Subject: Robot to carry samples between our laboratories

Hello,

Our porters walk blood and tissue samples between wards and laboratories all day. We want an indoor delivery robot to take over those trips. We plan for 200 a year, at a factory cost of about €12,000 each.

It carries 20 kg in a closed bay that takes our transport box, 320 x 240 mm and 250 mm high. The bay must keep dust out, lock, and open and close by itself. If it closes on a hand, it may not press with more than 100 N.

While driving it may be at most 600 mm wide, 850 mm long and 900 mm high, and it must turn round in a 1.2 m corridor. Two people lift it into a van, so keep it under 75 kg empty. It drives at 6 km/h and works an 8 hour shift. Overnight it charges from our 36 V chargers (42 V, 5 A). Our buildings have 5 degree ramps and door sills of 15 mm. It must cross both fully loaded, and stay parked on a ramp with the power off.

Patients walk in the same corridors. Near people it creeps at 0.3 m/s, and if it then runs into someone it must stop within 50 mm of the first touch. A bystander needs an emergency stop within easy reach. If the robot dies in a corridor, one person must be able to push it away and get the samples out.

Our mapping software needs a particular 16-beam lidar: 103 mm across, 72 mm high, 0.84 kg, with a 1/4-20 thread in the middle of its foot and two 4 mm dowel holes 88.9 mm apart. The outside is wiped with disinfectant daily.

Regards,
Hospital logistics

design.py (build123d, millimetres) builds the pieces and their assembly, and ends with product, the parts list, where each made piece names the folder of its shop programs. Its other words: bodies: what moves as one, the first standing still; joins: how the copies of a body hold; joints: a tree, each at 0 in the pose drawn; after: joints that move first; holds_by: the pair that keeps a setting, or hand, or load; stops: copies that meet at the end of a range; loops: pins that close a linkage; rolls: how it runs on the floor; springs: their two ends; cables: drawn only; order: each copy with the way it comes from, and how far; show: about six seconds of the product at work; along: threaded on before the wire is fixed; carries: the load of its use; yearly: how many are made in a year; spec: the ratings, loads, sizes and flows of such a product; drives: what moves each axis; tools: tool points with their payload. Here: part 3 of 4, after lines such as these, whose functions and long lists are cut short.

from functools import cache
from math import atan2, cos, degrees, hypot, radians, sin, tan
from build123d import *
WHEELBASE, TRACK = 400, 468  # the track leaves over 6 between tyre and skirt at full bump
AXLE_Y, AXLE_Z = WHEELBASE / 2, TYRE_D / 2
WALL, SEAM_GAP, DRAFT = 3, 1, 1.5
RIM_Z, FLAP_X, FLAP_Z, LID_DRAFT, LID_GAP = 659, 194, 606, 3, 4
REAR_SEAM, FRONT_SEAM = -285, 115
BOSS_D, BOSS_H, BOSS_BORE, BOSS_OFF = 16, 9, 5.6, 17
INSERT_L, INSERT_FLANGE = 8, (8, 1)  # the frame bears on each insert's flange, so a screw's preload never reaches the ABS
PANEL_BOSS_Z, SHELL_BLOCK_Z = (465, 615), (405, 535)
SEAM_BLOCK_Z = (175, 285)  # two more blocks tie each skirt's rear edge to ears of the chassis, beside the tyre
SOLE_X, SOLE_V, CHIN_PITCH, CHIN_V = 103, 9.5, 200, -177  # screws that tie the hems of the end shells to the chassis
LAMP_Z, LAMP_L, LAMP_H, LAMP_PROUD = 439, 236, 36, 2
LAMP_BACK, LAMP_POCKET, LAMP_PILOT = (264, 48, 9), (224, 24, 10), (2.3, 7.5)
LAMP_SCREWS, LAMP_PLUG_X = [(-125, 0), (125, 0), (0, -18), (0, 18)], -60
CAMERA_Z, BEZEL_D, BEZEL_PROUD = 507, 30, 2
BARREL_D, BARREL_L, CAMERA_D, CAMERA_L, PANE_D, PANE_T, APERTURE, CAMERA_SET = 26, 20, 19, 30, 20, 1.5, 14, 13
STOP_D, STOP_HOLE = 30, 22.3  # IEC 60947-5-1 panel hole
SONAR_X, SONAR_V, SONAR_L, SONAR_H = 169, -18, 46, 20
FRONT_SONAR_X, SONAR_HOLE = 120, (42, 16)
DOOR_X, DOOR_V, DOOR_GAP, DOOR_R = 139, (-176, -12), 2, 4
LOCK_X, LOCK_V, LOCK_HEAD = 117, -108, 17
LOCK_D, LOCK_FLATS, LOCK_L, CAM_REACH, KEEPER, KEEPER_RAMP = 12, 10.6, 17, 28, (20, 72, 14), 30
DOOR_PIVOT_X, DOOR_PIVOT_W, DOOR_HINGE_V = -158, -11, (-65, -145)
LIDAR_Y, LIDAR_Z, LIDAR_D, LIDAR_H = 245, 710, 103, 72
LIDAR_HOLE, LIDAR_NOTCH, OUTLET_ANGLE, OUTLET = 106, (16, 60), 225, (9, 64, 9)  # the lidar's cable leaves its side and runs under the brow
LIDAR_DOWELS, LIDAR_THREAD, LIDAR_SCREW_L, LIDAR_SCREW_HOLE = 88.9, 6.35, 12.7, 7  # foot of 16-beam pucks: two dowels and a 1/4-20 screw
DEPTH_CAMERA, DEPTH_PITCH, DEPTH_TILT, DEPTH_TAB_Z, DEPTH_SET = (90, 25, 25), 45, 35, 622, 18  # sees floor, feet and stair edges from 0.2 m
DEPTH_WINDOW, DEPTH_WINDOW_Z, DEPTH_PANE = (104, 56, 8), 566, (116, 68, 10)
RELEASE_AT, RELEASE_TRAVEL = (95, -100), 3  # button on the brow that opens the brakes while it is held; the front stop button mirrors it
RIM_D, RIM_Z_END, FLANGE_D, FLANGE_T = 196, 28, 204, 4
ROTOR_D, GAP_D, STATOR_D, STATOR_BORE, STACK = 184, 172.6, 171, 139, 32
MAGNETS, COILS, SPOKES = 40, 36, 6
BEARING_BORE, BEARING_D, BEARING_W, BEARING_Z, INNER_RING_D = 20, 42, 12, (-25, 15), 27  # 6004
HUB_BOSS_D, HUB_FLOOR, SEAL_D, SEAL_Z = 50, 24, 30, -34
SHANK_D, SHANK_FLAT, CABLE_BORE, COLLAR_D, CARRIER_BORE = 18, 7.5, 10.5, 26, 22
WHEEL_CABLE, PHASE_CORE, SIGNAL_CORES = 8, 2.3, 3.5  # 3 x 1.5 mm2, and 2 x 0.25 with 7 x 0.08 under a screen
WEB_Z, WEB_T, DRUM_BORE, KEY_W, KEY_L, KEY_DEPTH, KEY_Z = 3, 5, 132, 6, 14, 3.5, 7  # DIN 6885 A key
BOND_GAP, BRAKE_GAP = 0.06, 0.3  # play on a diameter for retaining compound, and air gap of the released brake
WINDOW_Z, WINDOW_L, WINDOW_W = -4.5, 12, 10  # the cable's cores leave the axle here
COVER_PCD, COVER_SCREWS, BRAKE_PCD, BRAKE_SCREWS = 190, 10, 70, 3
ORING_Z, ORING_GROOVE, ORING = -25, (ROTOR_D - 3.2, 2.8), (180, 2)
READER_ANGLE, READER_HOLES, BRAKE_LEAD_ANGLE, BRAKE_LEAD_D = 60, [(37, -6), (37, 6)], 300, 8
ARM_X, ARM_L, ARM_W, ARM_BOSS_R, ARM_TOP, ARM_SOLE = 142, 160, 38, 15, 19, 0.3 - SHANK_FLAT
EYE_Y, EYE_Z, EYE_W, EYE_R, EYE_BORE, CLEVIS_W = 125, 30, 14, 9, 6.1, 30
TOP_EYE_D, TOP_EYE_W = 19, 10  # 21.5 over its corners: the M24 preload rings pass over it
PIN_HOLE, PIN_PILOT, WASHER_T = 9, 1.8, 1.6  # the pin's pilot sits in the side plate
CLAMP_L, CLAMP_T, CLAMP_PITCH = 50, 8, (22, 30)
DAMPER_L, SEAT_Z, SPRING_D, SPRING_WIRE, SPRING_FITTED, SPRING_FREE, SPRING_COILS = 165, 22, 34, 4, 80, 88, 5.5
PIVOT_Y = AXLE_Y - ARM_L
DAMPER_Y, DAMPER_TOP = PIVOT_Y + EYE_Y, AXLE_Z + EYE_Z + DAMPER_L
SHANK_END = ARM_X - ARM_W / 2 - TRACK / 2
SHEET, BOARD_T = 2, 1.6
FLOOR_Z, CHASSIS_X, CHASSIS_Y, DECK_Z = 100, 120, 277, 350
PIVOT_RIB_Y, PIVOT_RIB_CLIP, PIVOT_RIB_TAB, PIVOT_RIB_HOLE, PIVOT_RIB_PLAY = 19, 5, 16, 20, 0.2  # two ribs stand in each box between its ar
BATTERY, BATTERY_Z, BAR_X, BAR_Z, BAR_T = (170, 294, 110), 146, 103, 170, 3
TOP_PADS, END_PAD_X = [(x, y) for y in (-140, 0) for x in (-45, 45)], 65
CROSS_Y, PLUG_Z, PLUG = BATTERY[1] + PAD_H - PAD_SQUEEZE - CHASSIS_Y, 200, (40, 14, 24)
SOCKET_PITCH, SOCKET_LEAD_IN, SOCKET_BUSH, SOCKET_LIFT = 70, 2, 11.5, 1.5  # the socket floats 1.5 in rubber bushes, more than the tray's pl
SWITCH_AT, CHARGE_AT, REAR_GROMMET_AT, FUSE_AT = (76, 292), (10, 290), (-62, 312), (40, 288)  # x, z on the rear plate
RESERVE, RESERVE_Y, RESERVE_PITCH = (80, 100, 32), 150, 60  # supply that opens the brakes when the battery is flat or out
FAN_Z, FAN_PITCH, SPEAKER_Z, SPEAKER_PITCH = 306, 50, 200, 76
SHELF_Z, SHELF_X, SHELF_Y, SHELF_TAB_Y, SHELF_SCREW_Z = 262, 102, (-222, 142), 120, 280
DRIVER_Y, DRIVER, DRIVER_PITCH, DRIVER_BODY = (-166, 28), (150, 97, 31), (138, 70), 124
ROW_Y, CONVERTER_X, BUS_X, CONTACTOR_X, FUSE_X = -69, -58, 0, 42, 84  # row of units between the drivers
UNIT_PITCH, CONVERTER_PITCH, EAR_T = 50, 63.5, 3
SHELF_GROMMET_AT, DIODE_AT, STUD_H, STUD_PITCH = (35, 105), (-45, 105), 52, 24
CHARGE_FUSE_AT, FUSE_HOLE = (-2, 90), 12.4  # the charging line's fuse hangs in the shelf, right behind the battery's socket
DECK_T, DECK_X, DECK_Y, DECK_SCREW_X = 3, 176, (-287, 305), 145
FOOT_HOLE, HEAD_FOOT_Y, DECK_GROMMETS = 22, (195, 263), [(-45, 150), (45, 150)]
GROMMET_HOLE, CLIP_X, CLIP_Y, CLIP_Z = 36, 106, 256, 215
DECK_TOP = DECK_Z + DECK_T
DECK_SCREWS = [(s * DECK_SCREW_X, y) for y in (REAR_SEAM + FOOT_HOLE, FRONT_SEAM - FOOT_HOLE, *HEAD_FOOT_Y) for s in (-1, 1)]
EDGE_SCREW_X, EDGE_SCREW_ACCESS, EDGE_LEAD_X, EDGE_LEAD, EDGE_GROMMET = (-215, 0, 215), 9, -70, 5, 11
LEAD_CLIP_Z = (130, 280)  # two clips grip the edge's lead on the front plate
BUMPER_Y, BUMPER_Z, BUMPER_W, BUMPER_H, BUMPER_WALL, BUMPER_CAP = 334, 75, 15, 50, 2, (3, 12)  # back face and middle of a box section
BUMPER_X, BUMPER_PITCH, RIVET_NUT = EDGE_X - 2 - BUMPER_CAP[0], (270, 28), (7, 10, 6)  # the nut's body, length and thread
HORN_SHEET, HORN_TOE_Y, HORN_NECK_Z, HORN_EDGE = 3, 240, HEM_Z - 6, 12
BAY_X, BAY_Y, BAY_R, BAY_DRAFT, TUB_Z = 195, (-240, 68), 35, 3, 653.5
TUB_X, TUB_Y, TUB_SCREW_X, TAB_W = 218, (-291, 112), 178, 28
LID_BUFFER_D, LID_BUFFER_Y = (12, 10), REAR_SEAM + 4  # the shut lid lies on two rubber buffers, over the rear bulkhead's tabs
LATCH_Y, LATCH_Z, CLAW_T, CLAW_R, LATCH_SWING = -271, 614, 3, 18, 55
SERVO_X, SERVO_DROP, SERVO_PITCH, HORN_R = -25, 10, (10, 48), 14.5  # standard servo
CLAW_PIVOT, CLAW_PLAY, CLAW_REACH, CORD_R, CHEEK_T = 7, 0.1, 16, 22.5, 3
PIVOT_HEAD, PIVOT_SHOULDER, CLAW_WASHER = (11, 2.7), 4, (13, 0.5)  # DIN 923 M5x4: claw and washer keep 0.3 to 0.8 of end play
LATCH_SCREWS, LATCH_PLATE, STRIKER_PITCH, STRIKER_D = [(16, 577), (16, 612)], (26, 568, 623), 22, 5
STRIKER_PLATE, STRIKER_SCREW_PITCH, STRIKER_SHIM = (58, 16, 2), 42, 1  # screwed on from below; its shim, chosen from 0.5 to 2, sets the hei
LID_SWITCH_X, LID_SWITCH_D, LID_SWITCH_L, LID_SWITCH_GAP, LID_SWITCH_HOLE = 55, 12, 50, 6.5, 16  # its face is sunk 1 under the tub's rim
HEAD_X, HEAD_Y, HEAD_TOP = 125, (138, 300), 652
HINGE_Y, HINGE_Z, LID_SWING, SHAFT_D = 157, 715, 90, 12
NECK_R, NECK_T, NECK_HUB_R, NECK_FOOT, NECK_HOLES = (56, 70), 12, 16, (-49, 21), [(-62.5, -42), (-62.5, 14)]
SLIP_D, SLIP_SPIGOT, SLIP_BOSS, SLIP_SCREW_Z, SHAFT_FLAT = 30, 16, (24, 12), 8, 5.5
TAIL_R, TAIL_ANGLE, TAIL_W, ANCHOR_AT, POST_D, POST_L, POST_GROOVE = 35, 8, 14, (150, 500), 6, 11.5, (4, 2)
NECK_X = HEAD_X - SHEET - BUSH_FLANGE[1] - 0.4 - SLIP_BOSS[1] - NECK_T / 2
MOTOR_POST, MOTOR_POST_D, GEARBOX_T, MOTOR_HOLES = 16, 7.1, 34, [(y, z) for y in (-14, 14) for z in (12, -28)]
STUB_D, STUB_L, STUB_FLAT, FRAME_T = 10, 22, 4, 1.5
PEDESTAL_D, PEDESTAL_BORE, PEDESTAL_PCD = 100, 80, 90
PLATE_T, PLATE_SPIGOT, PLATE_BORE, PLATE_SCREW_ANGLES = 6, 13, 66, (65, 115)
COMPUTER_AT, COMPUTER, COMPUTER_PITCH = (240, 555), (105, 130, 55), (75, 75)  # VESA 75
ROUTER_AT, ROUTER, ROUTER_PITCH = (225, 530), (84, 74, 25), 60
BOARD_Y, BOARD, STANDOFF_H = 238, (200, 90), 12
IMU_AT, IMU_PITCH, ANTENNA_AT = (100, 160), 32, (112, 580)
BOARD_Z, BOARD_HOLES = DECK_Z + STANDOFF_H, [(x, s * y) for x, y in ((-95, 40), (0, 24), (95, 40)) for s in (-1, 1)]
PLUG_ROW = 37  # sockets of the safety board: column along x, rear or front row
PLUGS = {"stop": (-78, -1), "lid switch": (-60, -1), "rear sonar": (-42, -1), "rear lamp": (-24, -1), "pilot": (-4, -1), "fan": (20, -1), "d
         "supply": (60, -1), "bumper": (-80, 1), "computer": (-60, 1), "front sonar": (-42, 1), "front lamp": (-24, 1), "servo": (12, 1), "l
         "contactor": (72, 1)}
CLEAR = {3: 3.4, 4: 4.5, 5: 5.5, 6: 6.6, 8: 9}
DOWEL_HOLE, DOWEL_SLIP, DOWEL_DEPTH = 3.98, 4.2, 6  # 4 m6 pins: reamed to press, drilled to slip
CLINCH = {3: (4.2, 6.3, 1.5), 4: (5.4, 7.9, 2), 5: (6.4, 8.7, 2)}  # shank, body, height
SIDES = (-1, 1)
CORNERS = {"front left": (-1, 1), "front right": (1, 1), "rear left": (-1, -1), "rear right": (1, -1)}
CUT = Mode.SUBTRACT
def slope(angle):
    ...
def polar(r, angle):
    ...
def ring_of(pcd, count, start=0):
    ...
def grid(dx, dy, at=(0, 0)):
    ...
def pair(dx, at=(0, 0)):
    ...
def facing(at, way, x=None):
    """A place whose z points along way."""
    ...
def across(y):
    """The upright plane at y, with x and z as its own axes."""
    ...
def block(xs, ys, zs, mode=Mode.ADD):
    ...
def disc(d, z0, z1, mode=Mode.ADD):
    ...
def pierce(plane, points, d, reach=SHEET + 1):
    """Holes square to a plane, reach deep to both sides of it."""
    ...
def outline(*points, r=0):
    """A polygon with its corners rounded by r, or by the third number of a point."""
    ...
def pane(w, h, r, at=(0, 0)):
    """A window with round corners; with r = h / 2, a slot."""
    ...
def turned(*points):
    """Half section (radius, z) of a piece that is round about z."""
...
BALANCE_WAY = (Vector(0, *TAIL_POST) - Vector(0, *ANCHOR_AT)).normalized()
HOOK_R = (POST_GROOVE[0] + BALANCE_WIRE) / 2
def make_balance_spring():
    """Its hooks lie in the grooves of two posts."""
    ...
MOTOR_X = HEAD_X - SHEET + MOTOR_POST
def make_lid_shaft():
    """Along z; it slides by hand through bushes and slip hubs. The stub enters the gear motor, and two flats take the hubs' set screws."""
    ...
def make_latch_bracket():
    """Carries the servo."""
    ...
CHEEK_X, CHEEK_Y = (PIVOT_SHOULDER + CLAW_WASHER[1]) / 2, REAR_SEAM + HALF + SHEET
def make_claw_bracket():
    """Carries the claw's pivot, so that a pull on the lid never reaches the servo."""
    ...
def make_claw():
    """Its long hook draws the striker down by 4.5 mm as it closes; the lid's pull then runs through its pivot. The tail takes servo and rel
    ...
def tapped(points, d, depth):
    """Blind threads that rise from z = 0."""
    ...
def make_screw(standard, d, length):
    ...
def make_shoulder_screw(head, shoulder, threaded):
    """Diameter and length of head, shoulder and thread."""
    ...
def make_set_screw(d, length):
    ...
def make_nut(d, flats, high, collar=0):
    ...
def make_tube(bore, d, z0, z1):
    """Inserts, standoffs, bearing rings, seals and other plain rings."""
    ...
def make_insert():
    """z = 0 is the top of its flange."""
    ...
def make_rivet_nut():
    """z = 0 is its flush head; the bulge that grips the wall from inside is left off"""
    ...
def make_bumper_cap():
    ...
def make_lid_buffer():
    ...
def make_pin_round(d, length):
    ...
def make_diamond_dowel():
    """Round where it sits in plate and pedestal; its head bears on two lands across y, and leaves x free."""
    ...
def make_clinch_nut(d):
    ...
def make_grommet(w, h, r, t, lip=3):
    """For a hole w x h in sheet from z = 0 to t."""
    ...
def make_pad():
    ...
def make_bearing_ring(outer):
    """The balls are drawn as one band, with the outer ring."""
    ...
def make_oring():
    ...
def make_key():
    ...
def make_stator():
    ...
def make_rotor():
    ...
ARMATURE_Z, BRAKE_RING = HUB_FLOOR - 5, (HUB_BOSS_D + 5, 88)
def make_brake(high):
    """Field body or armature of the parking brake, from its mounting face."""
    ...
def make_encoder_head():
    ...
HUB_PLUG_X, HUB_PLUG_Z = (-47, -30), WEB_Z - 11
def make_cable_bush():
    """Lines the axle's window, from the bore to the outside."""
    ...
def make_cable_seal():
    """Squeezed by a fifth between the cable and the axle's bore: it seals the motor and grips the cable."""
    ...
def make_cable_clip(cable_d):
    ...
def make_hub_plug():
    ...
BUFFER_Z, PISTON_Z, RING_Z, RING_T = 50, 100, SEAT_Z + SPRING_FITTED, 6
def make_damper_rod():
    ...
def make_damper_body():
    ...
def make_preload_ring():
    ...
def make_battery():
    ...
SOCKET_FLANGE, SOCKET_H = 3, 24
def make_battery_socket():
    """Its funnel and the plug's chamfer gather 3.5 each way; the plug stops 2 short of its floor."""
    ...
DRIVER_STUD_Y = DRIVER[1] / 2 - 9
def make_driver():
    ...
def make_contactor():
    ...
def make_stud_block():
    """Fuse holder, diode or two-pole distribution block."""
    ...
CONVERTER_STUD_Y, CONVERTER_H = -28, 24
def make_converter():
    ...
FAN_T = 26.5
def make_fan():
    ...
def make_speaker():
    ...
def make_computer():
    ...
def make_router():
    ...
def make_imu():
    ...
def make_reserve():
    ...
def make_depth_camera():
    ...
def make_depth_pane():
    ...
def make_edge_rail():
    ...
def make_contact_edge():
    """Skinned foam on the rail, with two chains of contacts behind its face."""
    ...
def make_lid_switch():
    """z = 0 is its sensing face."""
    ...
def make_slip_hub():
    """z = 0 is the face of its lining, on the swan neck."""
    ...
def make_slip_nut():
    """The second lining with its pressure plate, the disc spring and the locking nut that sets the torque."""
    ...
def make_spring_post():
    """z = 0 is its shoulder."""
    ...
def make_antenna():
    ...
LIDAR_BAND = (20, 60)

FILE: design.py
def make_lidar():
    with BuildPart() as lidar:
        disc(LIDAR_D, 0, LIDAR_BAND[0])
        disc(LIDAR_D - 8, 0, LIDAR_H)
        disc(LIDAR_D, LIDAR_BAND[1], LIDAR_H)
        fillet(lidar.faces().sort_by(Axis.Z)[-1].edges(), 6)
        tapped([(0, 0)], LIDAR_THREAD, 7.5)
        tapped(pair(LIDAR_DOWELS), 4.05, 5)
        with Locations(facing((0, 0, OUTLET[2]), (*polar(1, OUTLET_ANGLE), 0))):
            disc(OUTLET[0], LIDAR_D / 2 - 2, OUTLET[1])
    return lidar.part


def make_gear_motor():
    with BuildPart() as motor:
        extrude(pane(40, 58, 4, (0, -9)), amount=GEARBOX_T)
        with Locations(facing((0, -38, GEARBOX_T / 2), (0, -1, 0))):
            disc(31, 0, 70)
        disc(16.1, 0, 28, CUT)
        with Locations(*MOTOR_HOLES):
            Hole(CLEAR[4] / 2, depth=GEARBOX_T)
    return motor.part


def make_gear_motor_output():
    with BuildPart() as output:
        disc(16, 0, 28)
        with BuildSketch():
            Circle(STUB_D / 2)
            with Locations((STUB_FLAT + STUB_D / 2, 0)):
                Rectangle(STUB_D, STUB_D, mode=CUT)
        extrude(amount=STUB_L + 1, mode=CUT)
    return output.part


SERVO_EAR, HORN_Z, HORN_T, CLAW_Z = 2.5, 18, 4, -CLAW_T / 2 - SERVO_X - SHEET
SERVO_HOLES = grid(*SERVO_PITCH, (0, -SERVO_DROP))


def make_servo():
    """z = 0 lies under its ears, on the output's axis."""
    with BuildPart() as servo:
        extrude(Plane.XY.offset(-28) * pane(20, 40, 1.5, (0, -SERVO_DROP)), amount=38)
        extrude(pane(18, 54, 1.5, (0, -SERVO_DROP)), amount=SERVO_EAR)
        disc(6.1, 4, 10, CUT)
        pierce(Plane.XY, SERVO_HOLES, CLEAR[3], SERVO_EAR)
    return servo.part


def make_servo_horn():
    with BuildPart() as horn:
        disc(6, 4, HORN_Z - HORN_T)
        extrude(Plane.XY.offset(HORN_Z - HORN_T) * pane(HORN_R + 10, 10, 10, (HORN_R / 2, 0)), amount=HORN_T)
        pierce(Plane.XY.offset(HORN_Z), [(HORN_R, 0)], 3, HORN_T)
    return horn.part


STRIKER_L = RIM_Z - STRIKER_SHIM - STRIKER_PLATE[2] - LATCH_Z - CLAW_R


def make_striker():
    """A wire loop on a plate, whose wide holes let it be set over the claw; the origin lies in its bar."""
    with BuildPart() as striker:
        with BuildLine(Plane.XZ) as path:
            FilletPolyline((-STRIKER_PITCH / 2, STRIKER_L), (-STRIKER_PITCH / 2, 0), (STRIKER_PITCH / 2, 0), (STRIKER_PITCH / 2, STRIKER_L), radius=5)
        with BuildSketch(Plane((-STRIKER_PITCH / 2, 0, STRIKER_L))):
            Circle(STRIKER_D / 2)
        sweep(path=path.line)
        extrude(Plane.XY.offset(STRIKER_L) * striker_foot(CLEAR[5]), amount=STRIKER_PLATE[2])
    return striker.part


STOP_TRAVEL = 5


def make_stop_switch():
    with BuildPart() as switch:
        disc(STOP_D - 2, 0, 3)
        disc(22, -14, 0)
        disc(20.5, -36, -14)
        disc(14, -1, 3, CUT)
        disc(16, -4 - STOP_TRAVEL, -1, CUT)
    return switch.part


def make_stop_button():
    under = 3 + STOP_TRAVEL
    with BuildPart() as button:
        revolve(turned((0, -3), (7.9, -3), (7.9, -1), (6.9, -1), (6.9, under), (STOP_D / 2, under), (STOP_D / 2, under + 7, 4), (6, under + 9, 20),
                       (0, under + 9)))
    return button.part


def make_release_button():
    under = 3 + RELEASE_TRAVEL
    with BuildPart() as button:
        revolve(turned((0, RELEASE_TRAVEL - STOP_TRAVEL - 4), (7.9, RELEASE_TRAVEL - STOP_TRAVEL - 4), (7.9, -1), (6.9, -1), (6.9, under), (11, under),
                       (11, under + 2, 1.5), (0, under + 2)))
    return button.part


SWITCH_STUDS, SWITCH_DEPTH, FUSE_DEPTH = pair(20), 48, 42


def make_main_switch():
    """Battery isolator; it goes in from behind the plate."""
    with BuildPart() as switch:
        disc(40, 12 - SWITCH_DEPTH, -SHEET)
        disc(22, -SHEET, 9)
        disc(10.1, -6, 9, CUT)
        disc(14.1, -6.1, -2.9, CUT)
        with Locations(*SWITCH_STUDS):
            disc(6, -SWITCH_DEPTH, -SHEET)
    return switch.part


def make_switch_knob():
    with BuildPart() as knob:
        disc(14, -6, -3)
        disc(10, -6, 9)
        disc(20, 9, 13)
        extrude(Plane.XY.offset(13) * pane(19, 7, 3), amount=12)
    return knob.part


def make_fuse_holder():
    """For a 6.3 x 32 cartridge under a screw cap."""
    with BuildPart() as holder:
        disc(15, 0, 12)
        disc(12, -12, 0)
        disc(11, 6 - FUSE_DEPTH, -12)
        block((-2.4, 2.4), (-0.4, 0.4), (-FUSE_DEPTH, -12))
    return holder.part


CHARGE_PCD = 7


def make_charge_socket():
    """Four sleeves lie deep in its insulator: two for the current, and two that the charger's plug bridges."""
    with BuildPart() as socket:
        disc(19, 0, 6)
        disc(16, -14, 0)
        disc(13, -24, -14)
        disc(13, 1, 6, CUT)
        with PolarLocations(CHARGE_PCD / 2, 4):
            disc(2.5, -9, 1, CUT)
    return socket.part


SONAR_DEPTH = 16


def make_sonar():
    """Twin transducers in a silicone sleeve, which is tight in its hole whatever the wall, and whose lip snaps behind the shell."""
    length, high = SONAR_HOLE
    with BuildPart() as sonar:
        extrude(pane(SONAR_L, SONAR_H, SONAR_H), amount=1.5)
        extrude(pane(length + 0.3, high + 0.3, high + 1), amount=-SONAR_DEPTH)
        extrude(Plane.XY.offset(-WALL - 0.2) * pane(length + 1.5, high + 1.5, high + 2), amount=-2, taper=15)
        with Locations(*pair(24)):
            disc(13, 1, 1.5, CUT)
    return sonar.part


LEAF_Z = -WALL - DOOR_PIVOT_W


def make_hinge_base():
    """Concealed door hinge about y; z points outward."""
    with BuildPart() as base:
        block((-13, 13), (-16, 16), (LEAF_Z - 2, LEAF_Z))
        for y in (-6.7, 9.7):
            extrude(across(y) * outline((-5, -5, 4.5), (5, -5, 4.5), (5, LEAF_Z), (-5, LEAF_Z)), amount=3, dir=(0, -1, 0))
        with Locations(Plane.XZ):
            Cylinder(2, 19)
    return base.part


def make_hinge_leaf():
    with BuildPart() as leaf:
        with BuildSketch(Plane.XZ):
            Circle(28)
            Circle(25, mode=CUT)
            add(outline((-1.5, -30), (30, -30), (30, LEAF_Z), (-1.5, LEAF_Z)), mode=Mode.INTERSECT)
            add(outline((-1.5, -26), (1.5, -26), (1.5, 0), (-1.5, 0)))
            Circle(4.5)
            Circle(2.05, mode=CUT)
        extrude(amount=6.5, both=True)
        block((24, 52), (-15, 15), (LEAF_Z - 2, LEAF_Z))
    return leaf.part


def make_lock_barrel():
    with BuildPart() as barrel:
        disc(LOCK_HEAD, 0, 2.5)
        chamfer(barrel.faces().sort_by(Axis.Z)[-1].edges(), 1.2)
        extrude(double_d(0), amount=1 - LOCK_L)
        Hole(4.05)
    return barrel.part


def make_lock_plug():
    with BuildPart() as plug:
        disc(8, -LOCK_L, 2.5)
        block((-3, 3), (-3, 3), (-LOCK_L - SHEET + 0.1, -LOCK_L))
        block((-0.7, 0.7), (-2.8, 2.8), (-6, 2.5), CUT)
        disc(4, -LOCK_L - SHEET, 7 - LOCK_L, CUT)
    return plug.part


# ---------------------------------------------------------------- places

X, Y, Z = Vector(1, 0, 0), Vector(0, 1, 0), Vector(0, 0, 1)
OVER = Rot(180, 0, 0)
HUBS = [facing((sx * TRACK / 2, sy * AXLE_Y, AXLE_Z), sx * X, -Z) for sx, sy in CORNERS.values()]
ARMS = [Location((sx * ARM_X, sy * PIVOT_Y, AXLE_Z), (0, 0, 90 - 90 * sy)) for sx, sy in CORNERS.values()]
DAMPERS = [Pos(sx * ARM_X, sy * DAMPER_Y, AXLE_Z + EYE_Z) for sx, sy in CORNERS.values()]
PINS = [facing((sx * CHASSIS_X, sy * y, z), sx * X, Z) for sx, sy in CORNERS.values() for y, z in ((PIVOT_Y, AXLE_Z), (DAMPER_Y, DAMPER_TOP))]
TURNS = [Rot(0, 0, 180), Rot(0, 0, 0)]  # left, right
PIVOT_RIBS = [turn * facing((0, side * PIVOT_RIB_Y + HALF, 0), -Y, X) for turn in TURNS for side in SIDES]
BULKHEADS = [Pos(0, REAR_SEAM, 0), Location((0, FRONT_SEAM, 0), (0, 0, 180))]
BOSSES = [frame * boss_seat(side, z, WALL) for frame in BULKHEADS for side in SIDES for z in PANEL_BOSS_Z]
BLOCK_SEATS = [frame * block_seat(side, z) for frame in BULKHEADS for side in SIDES for z in SHELL_BLOCK_Z] + [
    seam_seat(side, z) for side in SIDES for z in SEAM_BLOCK_Z]

SHELL_BLOCKS = [seat * Pos(0, 0, -INSERT_FLANGE[1]) for seat in BLOCK_SEATS]
INSERTS = [place * Pos(0, 0, BOSS_H + INSERT_FLANGE[1]) for place in BOSSES] + BLOCK_SEATS
END_FACES = [Location(REAR_FACE), Location(FRONT_FACE)]
LAMPS = [face * Pos(0, LAMP_Z, -WALL) for face in END_FACES]
LAMP_BOARDS = [lamp * Pos(0, 0, -LAMP_BACK[2] - BOARD_T) for lamp in LAMPS]
BEZELS = [face * Pos(0, CAMERA_Z) for face in END_FACES]
SONARS = [Location(facet) * Pos(side * x, SONAR_V) for facet, x in ((TAIL, SONAR_X), (CHIN, FRONT_SONAR_X)) for side in SIDES]
DOOR, STOP, RELEASE = Location(TAIL), Location(LEDGE), Location(BROW) * Pos(*RELEASE_SPOT)
FRONT_STOP = Location(BROW) * Pos(*RELEASE_AT)
DOOR_HINGES, LOCK = [DOOR * Pos(DOOR_PIVOT_X, v, DOOR_PIVOT_W) for v in DOOR_HINGE_V], DOOR * Pos(LOCK_X, LOCK_V)
REAR_PLATE, FRONT_PLATE = facing((0, -CHASSIS_Y, 0), -Y, X), facing((0, CHASSIS_Y - SHEET, 0), -Y, X)
CROSS_PLATE, SHELF = facing((0, CROSS_Y + SHEET, 0), -Y, X), Pos(0, 0, SHELF_Z + SHEET)
DRIVERS = [SHELF * Pos(0, y) * turn for y, turn in zip(DRIVER_Y, TURNS)]
CONTACTOR, FUSE, BUS, CONVERTER = (SHELF * Pos(x, ROW_Y) * Rot(0, 0, 90) for x in (CONTACTOR_X, FUSE_X, BUS_X, CONVERTER_X))
FAN, SWITCH = FRONT_PLATE * Pos(0, FAN_Z, -SHEET) * OVER, REAR_PLATE * Pos(*SWITCH_AT)
FUSE_HOLDERS = [REAR_PLATE * Pos(*FUSE_AT), SHELF * Pos(*CHARGE_FUSE_AT) * Rot(0, 0, -90)]
SKIRTS = [turn * Location(SKIRT) for turn in TURNS]
HINGE, LATCH = facing((0, HINGE_Y, HINGE_Z), X, Y), facing((SERVO_X + SHEET, LATCH_Y, LATCH_Z), X, Y)
SHAFT, DIODE = HINGE * Rot(0, 0, 90), SHELF * Pos(*DIODE_AT)
BUMPER_BACK, CONTACT_EDGE = facing((0, BUMPER_Y, BUMPER_Z), -Y, X), facing((0, BUMPER_Y + BUMPER_W, BUMPER_Z), Y, X)
SLIP_HUBS = [facing((side * (NECK_X + NECK_T / 2), HINGE_Y, HINGE_Z), side * X, Z) for side in SIDES]
BALANCES = [facing(Vector(side * BALANCE_X, *ANCHOR_AT) - BALANCE_WAY * HOOK_R, BALANCE_WAY, BALANCE_WAY.cross(X)) for side in SIDES]
POSTS = [facing((side * x, *spot), way * side * X, BALANCE_WAY) for x, spot, way in ((NECK_X + NECK_T / 2, TAIL_POST, 1), (HEAD_X - SHEET, ANCHOR_AT, -1))
         for side in SIDES]
SOCKET, DEPTH = CROSS_PLATE * Pos(0, PLUG_Z, -SOCKET_LIFT) * OVER, Location(DEPTH_TAB) * Pos(0, -DEPTH_SET, HALF)
LIDAR, STRIKER = Pos(0, LIDAR_Y, LIDAR_Z), Pos(0, LATCH_Y, LATCH_Z + CLAW_R)


def spots(frame, points, z=0, over=False):
    """Places at points of a frame, at height z, turned over if asked."""
    return [frame * Pos(*p, z) * (OVER if over else Location()) for p in points]


def on_hubs(points, z, over=False):
    return [place for hub in HUBS for place in spots(hub, points, z, over)]


def on_side(x, points, way):
    """Places in the plane at x (points are y, z) whose z points along way."""
    return [facing((x, y, z), way * X) for y, z in points]


def at(frame, *point):
    return (frame * Pos(*point)).position


def normal(frame):
    return Plane(frame).z_dir


SHELF_FIXINGS = pair(2 * SHELF_TAB_Y, (0, SHELF_SCREW_Z))
FLOOR = Location()

if __name__ == "__main__":
    m3x6, m3x8, m4x8, m4x10, m5x8, m5x10 = (make_screw("ISO7380", *size) for size in ((3, 6), (3, 8), (4, 8), (4, 10), (5, 8), (5, 10)))
    clinch_m4, clinch_m5, bush, boss, pin, diffuser = make_clinch_nut(4), make_clinch_nut(5), make_bush(), make_boss(), make_pin(), make_diffuser()
    side_plate, pivot_box, bulkhead, arm, clamp, spacer = make_side_plate(), make_pivot_box(), make_bulkhead(), make_arm(), make_axle_clamp(), make_eye_spacer()
    tyre, shell, cover, axle = make_tyre(), make_hub_shell(), make_hub_cover(), make_axle()
    carrier, stator, rotor = make_stator_carrier(), make_stator(), make_rotor()
    inner_ring, outer_ring = make_bearing_ring(False), make_bearing_ring(True)
    grommet, deck_grommet = (make_grommet(GROMMET_HOLE, GROMMET_HOLE, GROMMET_HOLE / 2, t) for t in (SHEET, DECK_T))
    panel_nut, stud_block, neck = make_tube(22, 28, 0, 5), make_stud_block(), make_swan_neck()
    eye_bolt = make_shoulder_screw((10, 4.5), (5.98, CLEVIS_W), (5, 9.5))
    claw_pivot = make_shoulder_screw(PIVOT_HEAD, (CLAW_PIVOT, PIVOT_SHOULDER), (5, 7))
    m4x16, stop_switch, pad = make_screw("ISO7380", 4, 16), make_stop_switch(), make_pad()
    socket_screw = make_shoulder_screw((14, 2.5), (SOCKET_BUSH - 6, SOCKET_FLANGE + 2 * SOCKET_LIFT), (4, 5))
    assembly = Compound(children=[
        Location() * make_chassis_pan(),  # Chassis pan-1
        *[turn * side_plate for turn in TURNS],  # Side plate
        *[turn * pivot_box for turn in TURNS],  # Pivot box
        *[place * make_pivot_rib() for place in PIVOT_RIBS],  # Pivot rib
        *[turn * make_hem_bracket() for turn in TURNS],  # Hem bracket
        *[place * clinch_m5 for skirt in SKIRTS for place in spots(skirt, HEM_SCREWS, -WALL - SHEET, True)],  # Hem nut
        *[Pos(side * SOLE_X, 0) * make_tail_bracket() for side in SIDES],  # Tail bracket
        *[place * clinch_m5 for place in spots(Location(SOLE), SOLE_SCREWS, -WALL - SHEET, True)],  # Tail nut
        Location() * make_left_horn(),  # Left horn-1
        Location() * make_right_horn(),  # Right horn-1
        *[place * clinch_m5 for place in spots(Location(CHIN), CHIN_SCREWS[::-1], -WALL - HORN_SHEET, True)],  # Chin nut
        CROSS_PLATE * make_cross_plate(),  # Cross plate-1
        Location() * make_battery_tray(),  # Battery tray-1
        *[place * clinch_m5 for place in spots(FLOOR, DECK_SCREWS, DECK_Z - SHEET, True)],  # Deck nut
        *[place * clinch_m4 for place in spots(FLOOR, HATCH_SCREWS, DECK_Z - SHEET, True)],  # Hatch nut
        *[place * clinch_m4 for place in spots(FRONT_PLATE, FAN_SCREWS)],  # Fan nut
        *[place * clinch_m5 for place in spots(REAR_PLATE, BAR_SCREWS, -SHEET, True)],  # Bar nut
        *[place * clinch_m4 for place in spots(CROSS_PLATE, SOCKET_SCREWS, SHEET)],  # Socket nut
        *[facing((sx * INSIDE_X, sy * AXLE_Y, CABLE_SLOT_Z), sx * X, Y) * make_grommet(*CABLE_SLOT, SHEET) for sx, sy in CORNERS.values()],  # Slot grommet
        *[facing((sx * INSIDE_X, sy * CLIP_Y, CLIP_Z), -sx * X, Y) * make_cable_clip(WHEEL_CABLE) for sx, sy in CORNERS.values()],  # Cable clip
        *[facing((EDGE_LEAD_X, CHASSIS_Y, z), Y, X) * make_cable_clip(EDGE_LEAD) for z in LEAD_CLIP_Z],  # Lead clip
        REAR_PLATE * Pos(*REAR_GROMMET_AT, -SHEET) * grommet,  # Grommet-1
        Pos(*SHELF_GROMMET_AT, SHELF_Z) * grommet,  # Grommet-2

        *[place * arm for place in ARMS],  # Arm
        *[place * facing((side * ARM_W / 2, 0, 0), side * X) * bush for place in ARMS for side in SIDES],  # Arm bush
        *[place * pin for place in PINS],  # Pin
        *[place * Pos(0, 0, -SHEET) * OVER * make_tube(8.4, 16, 0, WASHER_T) for place in PINS],  # Pin washer
        *[place * Pos(0, 0, -SHEET - WASHER_T) * OVER * make_nut(8, 13, 6.8, 2.4) for place in PINS],  # Pin nut
        *[place * make_damper_body() for place in DAMPERS],  # Damper body
        *[place * make_damper_rod() for place in DAMPERS],  # Damper rod
        *[place * Pos(0, 0, SEAT_Z) * make_spring() for place in DAMPERS],  # Spring
        *[place * Pos(0, 0, z) * make_preload_ring() for place in DAMPERS for z in (RING_Z, RING_Z + RING_T)],  # Preload ring
        *[place * facing((side * TOP_EYE_W / 2, 0, DAMPER_L), side * X) * spacer for place in DAMPERS for side in SIDES],  # Eye spacer
        *[place * facing((-sx * CLEVIS_W / 2, 0, 0), -sx * X) * eye_bolt for place, (sx, _) in zip(DAMPERS, CORNERS.values())],  # Eye bolt
        *[place * facing((sx * CLEVIS_W / 2, 0, 0), sx * X) * make_nut(5, 8, 4.7, 1.5) for place, (sx, _) in zip(DAMPERS, CORNERS.values())],  # Eye nut
        *[place * Pos(0, ARM_L, -SHANK_FLAT - CLAMP_T) * clamp for place in ARMS],  # Axle clamp
        *[hole * make_screw("ISO4762", 6, 20) for place in ARMS for hole in spots(place, CLAMP_HOLES, -SHANK_FLAT - CLAMP_T, True)],  # Clamp screw

        *[hub * axle for hub in HUBS],  # Axle
        *[hub * facing((CARRIER_BORE / 2 - KEY_DEPTH, 0, KEY_Z), X, Z) * make_key() for hub in HUBS],  # Key
        *[hub * facing((0.5 - CABLE_BORE / 2, 0, WINDOW_Z), -X, Z) * make_cable_bush() for hub in HUBS],  # Cable bush
        *[hub * Pos(0, 0, SHANK_END) * make_cable_seal() for hub in HUBS],  # Cable seal
        *[hub * carrier for hub in HUBS],  # Stator carrier
        *[hub * stator for hub in HUBS],  # Stator
        *[hub * make_hub_plug() for hub in HUBS],  # Hub plug
        *[hub * Rot(0, 0, READER_ANGLE) * make_encoder_head() for hub in HUBS],  # Encoder head
        *[place * make_screw("ISO4762", 3, 25) for place in on_hubs(READER_SCREWS, BOSS_END - 5, True)],  # Encoder screw
        *[hub * Pos(0, 0, BRAKE_Z) * make_brake(ARMATURE_Z - BRAKE_Z - BRAKE_GAP) for hub in HUBS],  # Brake magnet
        *[place * make_screw("ISO7380", 3, 10) for place in on_hubs(ring_of(BRAKE_PCD, BRAKE_SCREWS), WEB_Z, True)],  # Brake screw
        *[hub * make_tube(BEARING_BORE + 0.4, COLLAR_D, BOSS_END, COLLAR_Z) for hub in HUBS],  # Wave spring
        *[hub * make_tube(BEARING_BORE + 0.1, COLLAR_D, CARRIER_END, BEARING_Z[1]) for hub in HUBS],  # Shim
        *[hub * Pos(0, 0, z) * inner_ring for hub in HUBS for z in BEARING_Z],  # Bearing inner ring
        *[hub * Pos(0, 0, z) * outer_ring for hub in HUBS for z in BEARING_Z],  # Bearing outer ring
        *[hub * shell for hub in HUBS],  # Hub shell
        *[hub * rotor for hub in HUBS],  # Rotor
        *[hub * Pos(0, 0, HUB_FLOOR) * OVER * make_brake(HUB_FLOOR - ARMATURE_Z) for hub in HUBS],  # Brake armature
        *[place * m3x8 for place in on_hubs(ring_of(BRAKE_PCD, BRAKE_SCREWS), RIM_Z_END)],  # Armature screw
        *[hub * tyre for hub in HUBS],  # Tyre
        *[hub * cover for hub in HUBS],  # Hub cover
        *[hub * make_tube(BEARING_BORE - 0.4, SEAL_D + 0.2, SEAL_Z, SEAL_Z + 7) for hub in HUBS],  # Shaft seal
        *[hub * Pos(0, 0, ORING_Z) * make_oring() for hub in HUBS],  # O-ring
        *[hub * make_tube(HUB_BOSS_D + 0.05, HUB_BOSS_D + 8, BOSS_END - 6, BOSS_END) for hub in HUBS],  # Encoder ring
        *[place * make_screw("ISO7380", 3, 12) for place in on_hubs(ring_of(COVER_PCD, COVER_SCREWS), -HUB_FACE, True)],  # Cover screw

        Pos(0, -CHASSIS_Y, BATTERY_Z) * make_battery(),  # Battery-1
        REAR_PLATE * Pos(0, BAR_Z) * make_battery_bar(),  # Battery bar-1
        *[place * m5x8 for place in spots(REAR_PLATE, BAR_SCREWS, BAR_T)],  # Bar screw
        SOCKET * make_battery_socket(),  # Battery socket-1
        *[place * make_grommet(SOCKET_BUSH, SOCKET_BUSH, SOCKET_BUSH / 2, SOCKET_FLANGE) for place in spots(SOCKET, pair(SOCKET_PITCH))],  # Socket bush
        *[place * socket_screw for place in spots(SOCKET, pair(SOCKET_PITCH), SOCKET_FLANGE + SOCKET_LIFT)],  # Socket screw
        Pos(0, RESERVE_Y, FLOOR_Z + SHEET) * make_reserve(),  # Brake supply-1
        *[place * m4x10 for place in spots(FLOOR, RESERVE_SCREWS, FLOOR_Z, True)],  # Brake supply screw
        Pos(0, BUMPER_Y, BUMPER_Z) * make_bumper_bar(),  # Bumper bar-1
        *[place * make_rivet_nut() for place in spots(BUMPER_BACK, BUMPER_SCREWS)],  # Bumper nut
        *[place * make_screw("ISO4762", 5, 12) for place in spots(BUMPER_BACK, BUMPER_SCREWS, HORN_SHEET)],  # Bumper screw
        *[facing((side * BUMPER_X, BUMPER_Y + BUMPER_W / 2, BUMPER_Z), side * X, Z) * make_bumper_cap() for side in SIDES],  # Bumper cap
        BUMPER_BACK * Pos(EDGE_LEAD_X, 0, -BUMPER_WALL) * make_grommet(EDGE_GROMMET, EDGE_GROMMET, EDGE_GROMMET / 2, BUMPER_WALL, 1),  # Edge grommet-1
        CONTACT_EDGE * make_edge_rail(),  # Edge rail-1
        CONTACT_EDGE * make_contact_edge(),  # Contact edge-1
        *[place * m4x8 for place in spots(CONTACT_EDGE, [(x, 0) for x in EDGE_SCREW_X], -BUMPER_WALL, True)],  # Edge screw
        SWITCH * make_main_switch(),  # Main switch-1
        SWITCH * make_switch_knob(),  # Switch knob-1
        SWITCH * panel_nut,  # Panel nut-1
        *[place * make_fuse_holder() for place in FUSE_HOLDERS],  # Branch fuse
        *[place * Pos(0, 0, -SHEET) * OVER * make_nut(12, 18, 6) for place in FUSE_HOLDERS],  # Fuse nut
        REAR_PLATE * Pos(*CHARGE_AT) * make_charge_socket(),  # Charge socket-1
        REAR_PLATE * Pos(*CHARGE_AT, -SHEET) * OVER * make_nut(16, 19, 3),  # Charge nut-1
        FAN * make_fan(),  # Fan-1
        *[place * make_screw("ISO7380", 4, 30) for place in spots(FAN, grid(FAN_PITCH, FAN_PITCH), FAN_T)],  # Fan screw
        FRONT_PLATE * Pos(0, SPEAKER_Z) * make_speaker(),  # Speaker-1
        *[place * m4x10 for place in spots(FRONT_PLATE, SPEAKER_SCREWS, -SHEET, True)],  # Speaker screw
        Location() * make_shelf(),  # Shelf-1
        *[place * clinch_m4 for side in SIDES for place in on_side(side * (INSIDE_X - SHEET), SHELF_FIXINGS, -side)],  # Shelf nut
        *[place * m4x8 for side in SIDES for place in on_side(side * CHASSIS_X, SHELF_FIXINGS, side)],  # Shelf screw
        *[place * make_driver() for place in DRIVERS],  # Motor driver
        CONTACTOR * make_contactor(),  # Contactor-1
        FUSE * stud_block,  # Main fuse-1
        BUS * stud_block,  # Distribution block-1
        DIODE * stud_block,  # Charge diode-1
        CONVERTER * make_converter(),  # Converter-1
        *[place * clinch_m4 for place in spots(SHELF, DRIVER_SCREWS + UNIT_SCREWS, -SHEET, True)],  # Unit nut
        *[place * m4x8 for place in spots(SHELF, DRIVER_SCREWS + UNIT_SCREWS, EAR_T)],  # Unit screw
        *[place * pad for place in spots(SHELF, TOP_PADS, -SHEET) + spots(CROSS_PLATE, pair(2 * END_PAD_X, (0, PLUG_Z)), SHEET, True)],  # Battery pad

        Pos(0, 0, DECK_Z) * make_deck(),  # Deck-1
        *[place * deck_grommet for place in spots(FLOOR, DECK_GROMMETS, DECK_Z)],  # Deck grommet
        *[place * m5x10 for place in spots(FLOOR, DECK_SCREWS, DECK_TOP + SHEET)],  # Deck screw
        Pos(0, 0, DECK_Z) * make_hatch(),  # Hatch-1
        *[place * m4x8 for place in spots(FLOOR, HATCH_SCREWS, DECK_TOP)],  # Hatch screw
        *[place * make_tube(3, CLINCH[3][0], 0, STANDOFF_H) for place in spots(FLOOR, BOARD_POSTS, DECK_Z)],  # Board post
        Pos(0, BOARD_Y, BOARD_Z) * make_safety_board(),  # Safety board-1
        *[place * m3x6 for place in spots(FLOOR, BOARD_POSTS, BOARD_Z + BOARD_T)],  # Board screw
        Location((*IMU_AT, DECK_TOP), (0, 0, 90)) * make_imu(),  # Inertial unit-1
        *[place * clinch_m4 for place in spots(FLOOR, IMU_SCREWS, DECK_Z, True)],  # Inertial unit nut
        *[place * m4x8 for place in spots(FLOOR, IMU_SCREWS, DECK_TOP + EAR_T)],  # Inertial unit screw
        *[place * bulkhead for place in BULKHEADS],  # Bulkhead
        *[place * clinch_m4 for place in spots(FLOOR, TUB_SCREWS, TUB_Z - WALL - SHEET, True)],  # Tub nut
        Pos(*LID_SWITCH_AT, RIM_Z - LID_SWITCH_GAP) * make_lid_switch(),  # Lid switch-1
        *[Pos(*LID_SWITCH_AT, SWITCH_TAB_Z + side * HALF) * Rot(90 - 90 * side, 0, 0) * make_nut(LID_SWITCH_D, 18, 6) for side in SIDES],  # Lid switch nut
        Location() * make_head_frame(),  # Head frame-1
        DEPTH * make_depth_camera(),  # Depth camera-1
        *[place * m3x6 for place in spots(DEPTH, pair(DEPTH_PITCH), -SHEET, True)],  # Depth camera screw
        facing((SHEET - HEAD_X, *COMPUTER_AT), X, Y) * make_computer(),  # Computer-1
        facing((HEAD_X - SHEET, *ROUTER_AT), -X, Y) * make_router(),  # Router-1
        *[place * m4x10 for place in on_side(-HEAD_X, COMPUTER_SCREWS, -1) + on_side(HEAD_X, ROUTER_SCREWS, 1)],  # Computer screw
        Pos(0, LIDAR_Y, HEAD_TOP) * make_lidar_bridge(),  # Lidar bridge-1
        *[place * clinch_m4 for side in SIDES for place in on_side(side * (HEAD_X - 2 * SHEET), BRIDGE_SCREWS, -side)],  # Bridge nut
        *[place * m4x8 for side in SIDES for place in on_side(side * HEAD_X, BRIDGE_SCREWS, side)],  # Bridge screw
        Pos(0, LIDAR_Y, HEAD_TOP) * make_pedestal(),  # Lidar pedestal-1
        *[place * m4x10 for place in spots(Pos(0, LIDAR_Y), PEDESTAL_SCREWS, HEAD_TOP - SHEET, True)],  # Pedestal screw
        LIDAR * Pos(0, 0, -PLATE_T) * make_lidar_plate(),  # Lidar plate-1
        *[LIDAR * place * m4x16 for place in plate_screws(PEDESTAL_D / 2, -PLATE_T)],  # Plate screw
        LIDAR * Pos(-LIDAR_DOWELS / 2, 0, -PLATE_T - DOWEL_DEPTH) * make_pin_round(4, DOWEL_L),  # Lidar dowel-1
        LIDAR * Pos(LIDAR_DOWELS / 2, 0, -PLATE_T - DOWEL_DEPTH) * make_diamond_dowel(),  # Lidar diamond dowel-1
        LIDAR * make_lidar(),  # Lidar-1
        LIDAR * make_tube(LIDAR_D - 8, LIDAR_D - 1, *LIDAR_BAND),  # Lidar window-1
        LIDAR * Pos(0, 0, -PLATE_T) * OVER * make_screw("UNC", LIDAR_THREAD, LIDAR_SCREW_L),  # Lidar screw-1

        *[facing((side * (HEAD_X - SHEET), HINGE_Y, HINGE_Z), -side * X) * bush for side in SIDES],  # Lid bush
        SHAFT * make_lid_shaft(),  # Lid shaft-1
        *[Pos(side * NECK_X, HINGE_Y, HINGE_Z) * neck for side in SIDES],  # Swan neck
        *[place * make_slip_hub() for place in SLIP_HUBS],  # Slip hub
        *[place * Pos(0, 0, -NECK_T) * OVER * make_slip_nut() for place in SLIP_HUBS],  # Slip nut
        *[place * facing((SHAFT_FLAT + 6, 0, SLIP_SCREW_Z), X) * make_set_screw(4, 6) for place in SLIP_HUBS],  # Hub screw
        *[place * make_spring_post() for place in POSTS],  # Spring post
        *[place * clinch_m4 for side in SIDES for place in on_side(side * HEAD_X, [ANCHOR_AT], side)],  # Post nut
        *[place * make_balance_spring() for place in BALANCES],  # Balance spring
        facing((0, *STOP_BAR_AT), X) * make_stop_bar(),  # Stop bar-1
        *[place * m5x10 for side in SIDES for place in on_side(side * HEAD_X, [STOP_BAR_AT], side)],  # Stop bar screw
        *[place * make_tube(4, MOTOR_POST_D, 0, MOTOR_POST) for place in on_side(HEAD_X - SHEET, MOTOR_SCREWS, 1)],  # Motor post
        HINGE * Pos(0, 0, MOTOR_X) * make_gear_motor(),  # Lid motor-1
        SHAFT * Pos(0, 0, MOTOR_X) * make_gear_motor_output(),  # Lid motor output-1
        *[place * make_screw("ISO4762", 4, 40) for place in on_side(MOTOR_X + GEARBOX_T, MOTOR_SCREWS, 1)],  # Motor screw
        Location() * make_lid_frame(),  # Lid frame-1
        *[place * clinch_m4 for side in SIDES for place in on_side(side * FIN_X, NECK_SCREWS, -side)],  # Neck nut
        *[place * m4x16 for side in SIDES for place in on_side(side * (NECK_X + NECK_T / 2), NECK_SCREWS, side)],  # Neck screw
        Pos(0, 0, RIM_Z + FRAME_T) * make_lid_rib(),  # Lid rib-1

        STRIKER * make_striker(),  # Striker-1
        Pos(0, LATCH_Y, RIM_Z - STRIKER_SHIM) * make_striker_shim(),  # Striker shim-1
        *[place * clinch_m4 for place in spots(FLOOR, STRIKER_SCREWS, RIM_Z + FRAME_T + SHEET)],  # Striker nut
        *[place * make_screw("ISO7380", 4, 12) for place in spots(STRIKER, pair(STRIKER_SCREW_PITCH), STRIKER_L, True)],  # Striker screw
        Location() * make_lid(),  # Lid-1
        Location() * make_latch_bracket(),  # Latch bracket-1
        *[facing((x, REAR_SEAM - HALF, z), -Y) * clinch_m4 for x, z in LATCH_SCREWS],  # Latch nut
        Location() * make_claw_bracket(),  # Claw bracket-1
        *[facing((x, CHEEK_Y + CHEEK_T, z), Y) * m4x10 for x, z in LATCH_SCREWS],  # Latch screw
        LATCH * make_servo(),  # Latch servo-1
        LATCH * make_servo_horn(),  # Servo horn-1
        *[place * make_screw("ISO7380", 3, 10) for place in spots(LATCH, SERVO_HOLES, SERVO_EAR)],  # Servo screw
        *[place * make_nut(3, 5.5, 2.4, 1.6) for place in spots(LATCH, SERVO_HOLES, -SHEET, True)],  # Servo nut
        LATCH * Pos(0, 0, CLAW_Z) * make_claw(),  # Claw-1
        facing((CHEEK_X - PIVOT_SHOULDER, LATCH_Y, LATCH_Z), -X) * claw_pivot,  # Claw pivot-1
        facing((CHEEK_X, LATCH_Y, LATCH_Z), -X) * make_tube(CLAW_PIVOT + 2 * CLAW_PLAY, CLAW_WASHER[0], 0, CLAW_WASHER[1]),  # Claw washer-1
        facing((CHEEK_X + CHEEK_T, LATCH_Y, LATCH_Z), X, Z) * make_nut(5, 8, 2.5),  # Pivot nut-1
        LATCH * Pos(HORN_R, 0, HORN_Z - HORN_T) * OVER * make_screw("ISO4762", 3, 10),  # Horn screw-1
        Location() * make_tub(),  # Cargo tub-1
        *[place * m4x8 for place in spots(FLOOR, TUB_SCREWS, TUB_Z)],  # Tub screw
        Pos(*BAY_MIDDLE, TUB_Z) * make_gasket(),  # Gasket-1
        *[place * make_lid_buffer() for place in spots(FLOOR, pair(2 * TUB_SCREW_X, (0, LID_BUFFER_Y)), TUB_Z, True)],  # Lid buffer

        Location() * make_rear_shell(),  # Rear shell-1
        Location() * make_nose(),  # Nose-1
        Location() * make_left_panel(),  # Left panel-1
        Location() * make_right_panel(),  # Right panel-1
        *[place * boss for place in BOSSES],  # Boss
        *[place * make_shell_block() for place in SHELL_BLOCKS],  # Shell block
        *[place * make_insert() for place in INSERTS],  # Insert
        *[place * Pos(0, 0, SHEET) * m4x10 for place in INSERTS],  # Panel screw
        *[place * m5x8 for place in spots(Location(SOLE), SOLE_SCREWS)],  # Tail screw
        *[place * m5x10 for place in spots(Location(CHIN), CHIN_SCREWS)],  # Chin screw
        *[place * m5x8 for skirt in SKIRTS for place in spots(skirt, HEM_SCREWS)],  # Hem screw
        LAMPS[0] * diffuser,  # Rear diffuser-1
        LAMPS[1] * diffuser,  # Front diffuser-1
        *[place * make_lamp_board() for place in LAMP_BOARDS],  # Lamp board
        *[hole * make_screw("TAPPING", 2.9, 8) for place in LAMP_BOARDS for hole in spots(place, LAMP_SCREWS, 0, True)],  # Lamp screw
        *[place * make_bezel() for place in BEZELS],  # Camera bezel
        *[place * Pos(0, 0, BEZEL_PROUD - PANE_T) * make_pin_round(PANE_D, PANE_T) for place in BEZELS],  # Camera pane
        *[place * Pos(0, 0, -1 - CAMERA_L) * make_pin_round(CAMERA_D, CAMERA_L) for place in BEZELS],  # Camera
        *[place * facing((0, CAMERA_D / 2 + 4, -CAMERA_SET), Y) * make_set_screw(3, 4) for place in BEZELS],  # Camera screw
        *[place * make_sonar() for place in SONARS],  # Ultrasonic sensor
        *[END_FACES[1] * Pos(side * ANTENNA_AT[0], ANTENNA_AT[1], -WALL) * OVER * make_antenna() for side in SIDES],  # Antenna
        END_FACES[1] * Pos(0, DEPTH_WINDOW_Z, -WALL) * OVER * make_depth_pane(),  # Depth pane-1
        STOP * stop_switch,  # Stop switch-1
        STOP * make_stop_button(),  # Stop button-1
        STOP * Pos(0, 0, -WALL) * OVER * panel_nut,  # Panel nut-2
        RELEASE * stop_switch,  # Release switch-1
        RELEASE * make_release_button(),  # Release button-1
        RELEASE * Pos(0, 0, -WALL) * OVER * panel_nut,  # Panel nut-3
        FRONT_STOP * stop_switch,  # Stop switch-2
        FRONT_STOP * make_stop_button(),  # Stop button-2
        FRONT_STOP * Pos(0, 0, -WALL) * OVER * panel_nut,  # Panel nut-4
        DOOR * make_door(),  # Battery door-1
        *[place * make_hinge_base() for place in DOOR_HINGES],  # Hinge base
        *[place * make_hinge_leaf() for place in DOOR_HINGES],  # Hinge leaf
        DOOR * Pos(DOOR_X - 4 + KEEPER[0] / 2, LOCK_V, -WALL) * OVER * make_keeper(),  # Keeper-1
        LOCK * make_lock_barrel(),  # Lock barrel-1
        LOCK * make_lock_plug(),  # Lock plug-1
        LOCK * Pos(0, 0, -WALL) * OVER * make_nut(LOCK_D, 18, 6),  # Lock nut-1
        LOCK * Pos(0, 0, -LOCK_L - SHEET) * make_lock_cam(),  # Lock cam-1
        LOCK * Pos(0, 0, -LOCK_L - SHEET) * OVER * m4x8,  # Lock screw-1
    ])


# ---------------------------------------------------------------- cables

def cable(d, colour, *points, body="chassis"):
    """A lead through points, bent round each corner at 3.4 diameters; a body's name among the points hands it on to that body."""
    stops = []
    for p in points:
        if isinstance(p, str):
            body = p
        else:
            stops.append((body, Vector(p)))
    ways = [(b[1] - a[1]).normalized() for a, b in zip(stops, stops[1:])]
    through = [(*stops[0], ways[0])]
    for (on, corner), before, after in zip(stops[1:], ways, ways[1:]):
        reach = 3.4 * d * slope(before.get_angle(after) / 2)
        through += [(on, corner - before * reach, before), (on, corner + after * reach, after)] if reach > 0.01 else [(on, corner, before)]
    through.append((*stops[-1], ways[-1]))
    return {"d": d, "finish": f"{colour} rubber", "through": [[on, [round(v, 2) for v in p], [round(v, 3) for v in way]] for on, p, way in through]}


def stud(unit, side, y=0):
    return at(unit, side * STUD_PITCH / 2, y, STUD_H - 4)


def to_plug(name, z):
    """The last two points of a lead that comes down from height z into its socket on the safety board."""
    x, row = PLUGS[name]
    return (x, BOARD_Y + row * PLUG_ROW, z), (x, BOARD_Y + row * PLUG_ROW, BOARD_Z + BOARD_T)


def to_port(k, z):
    """The last two points of a lead that rises from height z into the computer's k-th port."""
    x, y = SHEET - HEAD_X + 12 + 16 * (k % 2), COMPUTER_AT[0] - 36 + 18 * (k // 2)
    return (x, y, z), (x, y, COMPUTER_AT[1] - COMPUTER[1] / 2)


LANES = [*ring_of(16, 6), (0, 0)]  # seven leads pass a grommet side by side


def up_through(grommet, k, z0, z1):
    """The k-th of the leads that rise through a deck grommet."""
    x, y = (centre + off for centre, off in zip(DECK_GROMMETS[grommet], LANES[k]))
    return (x, y, z0), (x, y, z1)


def from_tail(k, z, y=-296):
    """The k-th of the leads that enter by the rear grommet, run forward under the deck and rise to height z in the nose."""
    dx, dz = LANES[k]
    x, level = REAR_GROMMET_AT[0] + dx, REAR_GROMMET_AT[1] + dz
    return (x, y, level), (x, -250, level), (x - 20, -190, level + 18), (x - 20, 90, level + 18), *up_through(0, k, level + 18, z)


def tail_drop(k, z):
    return REAR_GROMMET_AT[0] + LANES[k][0], -296, z


def wheel_cables(hub, name, sx, sy):
    """The hybrid cable has a free loop between the axle's seal and its clip. Its sheath ends inside the axle, and its cores turn out through the window."""
    arm, side, y, riser, socket = f"{name} arm", sx * CLIP_X, sy * AXLE_Y, sy * CLIP_Y, DRIVER_Y[sy > 0]
    split_z, phase_z, signal_z, coil_z, lane = BEARING_Z[0], WINDOW_Z - 1, WINDOW_Z + 2.5, -STACK / 2 - 4, BRAKE_PCD / 2
    brake, reader = polar(lane, BRAKE_LEAD_ANGLE), Vector(lane, 10).rotate(Axis.Z, READER_ANGLE)
    inside = lambda d, colour, *points: cable(d, colour, *(at(hub, *p) for p in points), body=arm)
    leads = [cable(WHEEL_CABLE, "black", at(hub, 0, 0, split_z), at(hub, 0, 0, SHANK_END + 15), at(hub, 0, 0, SHANK_END - 3), "chassis",
                   (sx * 48, y, AXLE_Z - 4), (sx * 48, riser, AXLE_Z - 10), (side, riser, AXLE_Z - 10), (side, riser, SHELF_Z + 14),
                   (side, socket, SHELF_Z + 14), (sx * DRIVER_BODY / 2, socket, SHELF_Z + 14), body=arm),
             inside(SIGNAL_CORES, "grey", (1.6, 0, split_z), (1.6, 0, signal_z), (HUB_PLUG_X[1], 0, signal_z)),
             inside(2, "grey", (-lane, 11, -4), (-lane + 2, 22, -4), (-10, 38, -4), (reader.X, reader.Y, -4)),
             inside(2, "blue", (-lane, -11, -5), (-lane + 2, -22, -5), (-10, -38, -5), (*brake, -5), (*brake, BRAKE_Z))]
    for k, colour in ((-1, "yellow"), (0, "green"), (1, "blue")):
        core, tag, coil = (-1.3, k * PHASE_CORE), (-41, 7 * k), polar(STATOR_BORE / 2 + 4, 180 - k * 360 / COILS)
        leads += [inside(PHASE_CORE, colour, (*core, split_z), (*core, phase_z), (HUB_PLUG_X[1], core[1], phase_z)),
                  inside(PHASE_CORE, colour, (*tag, HUB_PLUG_Z), (*tag, coil_z), (*coil, coil_z))]
    return leads


def power_cables():
    level, socket_y, (gx, gy) = SHELF_Z + SHEET + STUD_H - 4, at(SOCKET, 0, 0, SOCKET_H).Y, SHELF_GROMMET_AT
    switched, fused = (at(SWITCH, *p, -SWITCH_DEPTH) for p in SWITCH_STUDS)
    tips, tags = ([at(holder, 0, y, z) for holder in FUSE_HOLDERS] for y, z in ((0, -FUSE_DEPTH), (5.5, 10 - FUSE_DEPTH)))
    pins = [at(REAR_PLATE, CHARGE_AT[0] + s * CHARGE_PCD / 2, CHARGE_AT[1], -24) for s in SIDES]
    rise = lambda x, dx, dy, z: ((x, socket_y, PLUG_Z), (x, socket_y + 22, PLUG_Z), (gx + dx, gy + dy, PLUG_Z + 30), (gx + dx, gy + dy, z))
    plus, minus, rear, front = stud(BUS, 1), stud(BUS, -1), *([stud(driver, s, -DRIVER_STUD_Y) for s in SIDES] for driver in DRIVERS)
    return [cable(6, "red", *rise(16, 8, 0, level), stud(FUSE, 1)),
            cable(6, "red", stud(FUSE, -1), (fused.X, -160, level), fused + Y * 24, fused),
            cable(6, "red", switched, switched + Y * 24, (switched.X, -160, level), stud(CONTACTOR, -1)),
            cable(6, "red", stud(CONTACTOR, 1), plus),
            cable(6, "black", *rise(-6, -8, 0, level + 14), (18, ROW_Y + 7, level + 14), minus),
            cable(5, "red", plus, (-15, ROW_Y - 11, level + 10), rear[1]), cable(5, "black", minus, rear[0]),
            cable(5, "red", plus, front[1]), cable(5, "black", minus, (-15, ROW_Y + 9, level), front[0]),
            cable(3, "red", switched, switched + Y * 11, tips[0] + Y * 17, tips[0]),
            cable(3, "red", tags[0], tags[0] + Z * 32, (-28, ROW_Y - 8, level + 14), stud(CONVERTER, 1, CONVERTER_STUD_Y)),
            cable(3, "black", minus, stud(CONVERTER, -1, CONVERTER_STUD_Y)),
            cable(3, "red", (-16, socket_y, PLUG_Z), (-16, socket_y + 16, PLUG_Z), (tips[1].X, tips[1].Y, PLUG_Z + 6), tips[1]),
            cable(3, "red", tags[1], (gx - 3, gy - 8, tags[1].Z), (gx - 3, gy - 8, level), stud(DIODE, 1)),
            cable(3, "red", stud(DIODE, -1), (-50, 70, level + 22), (pins[0].X, pins[0].Y + 22, level + 22), pins[0] + Y * 22, pins[0]),
            cable(3, "black", *rise(4, 3, -8, level + 26), (pins[1].X, pins[1].Y + 22, level + 26), pins[1] + Y * 22, pins[1])]


def release_cord():
    """Hangs behind the battery door: a pull opens the claw without power, and the lid then lifts against its slip hubs."""
    tail = Vector(0, LATCH_Y + CORD_R, LATCH_Z)
    return cable(2, "orange", tail, tail + X * 9, "chassis", (9, LATCH_Y + 9, 540), (-40, -297, 400), (-40, -297, 275), body="claw")
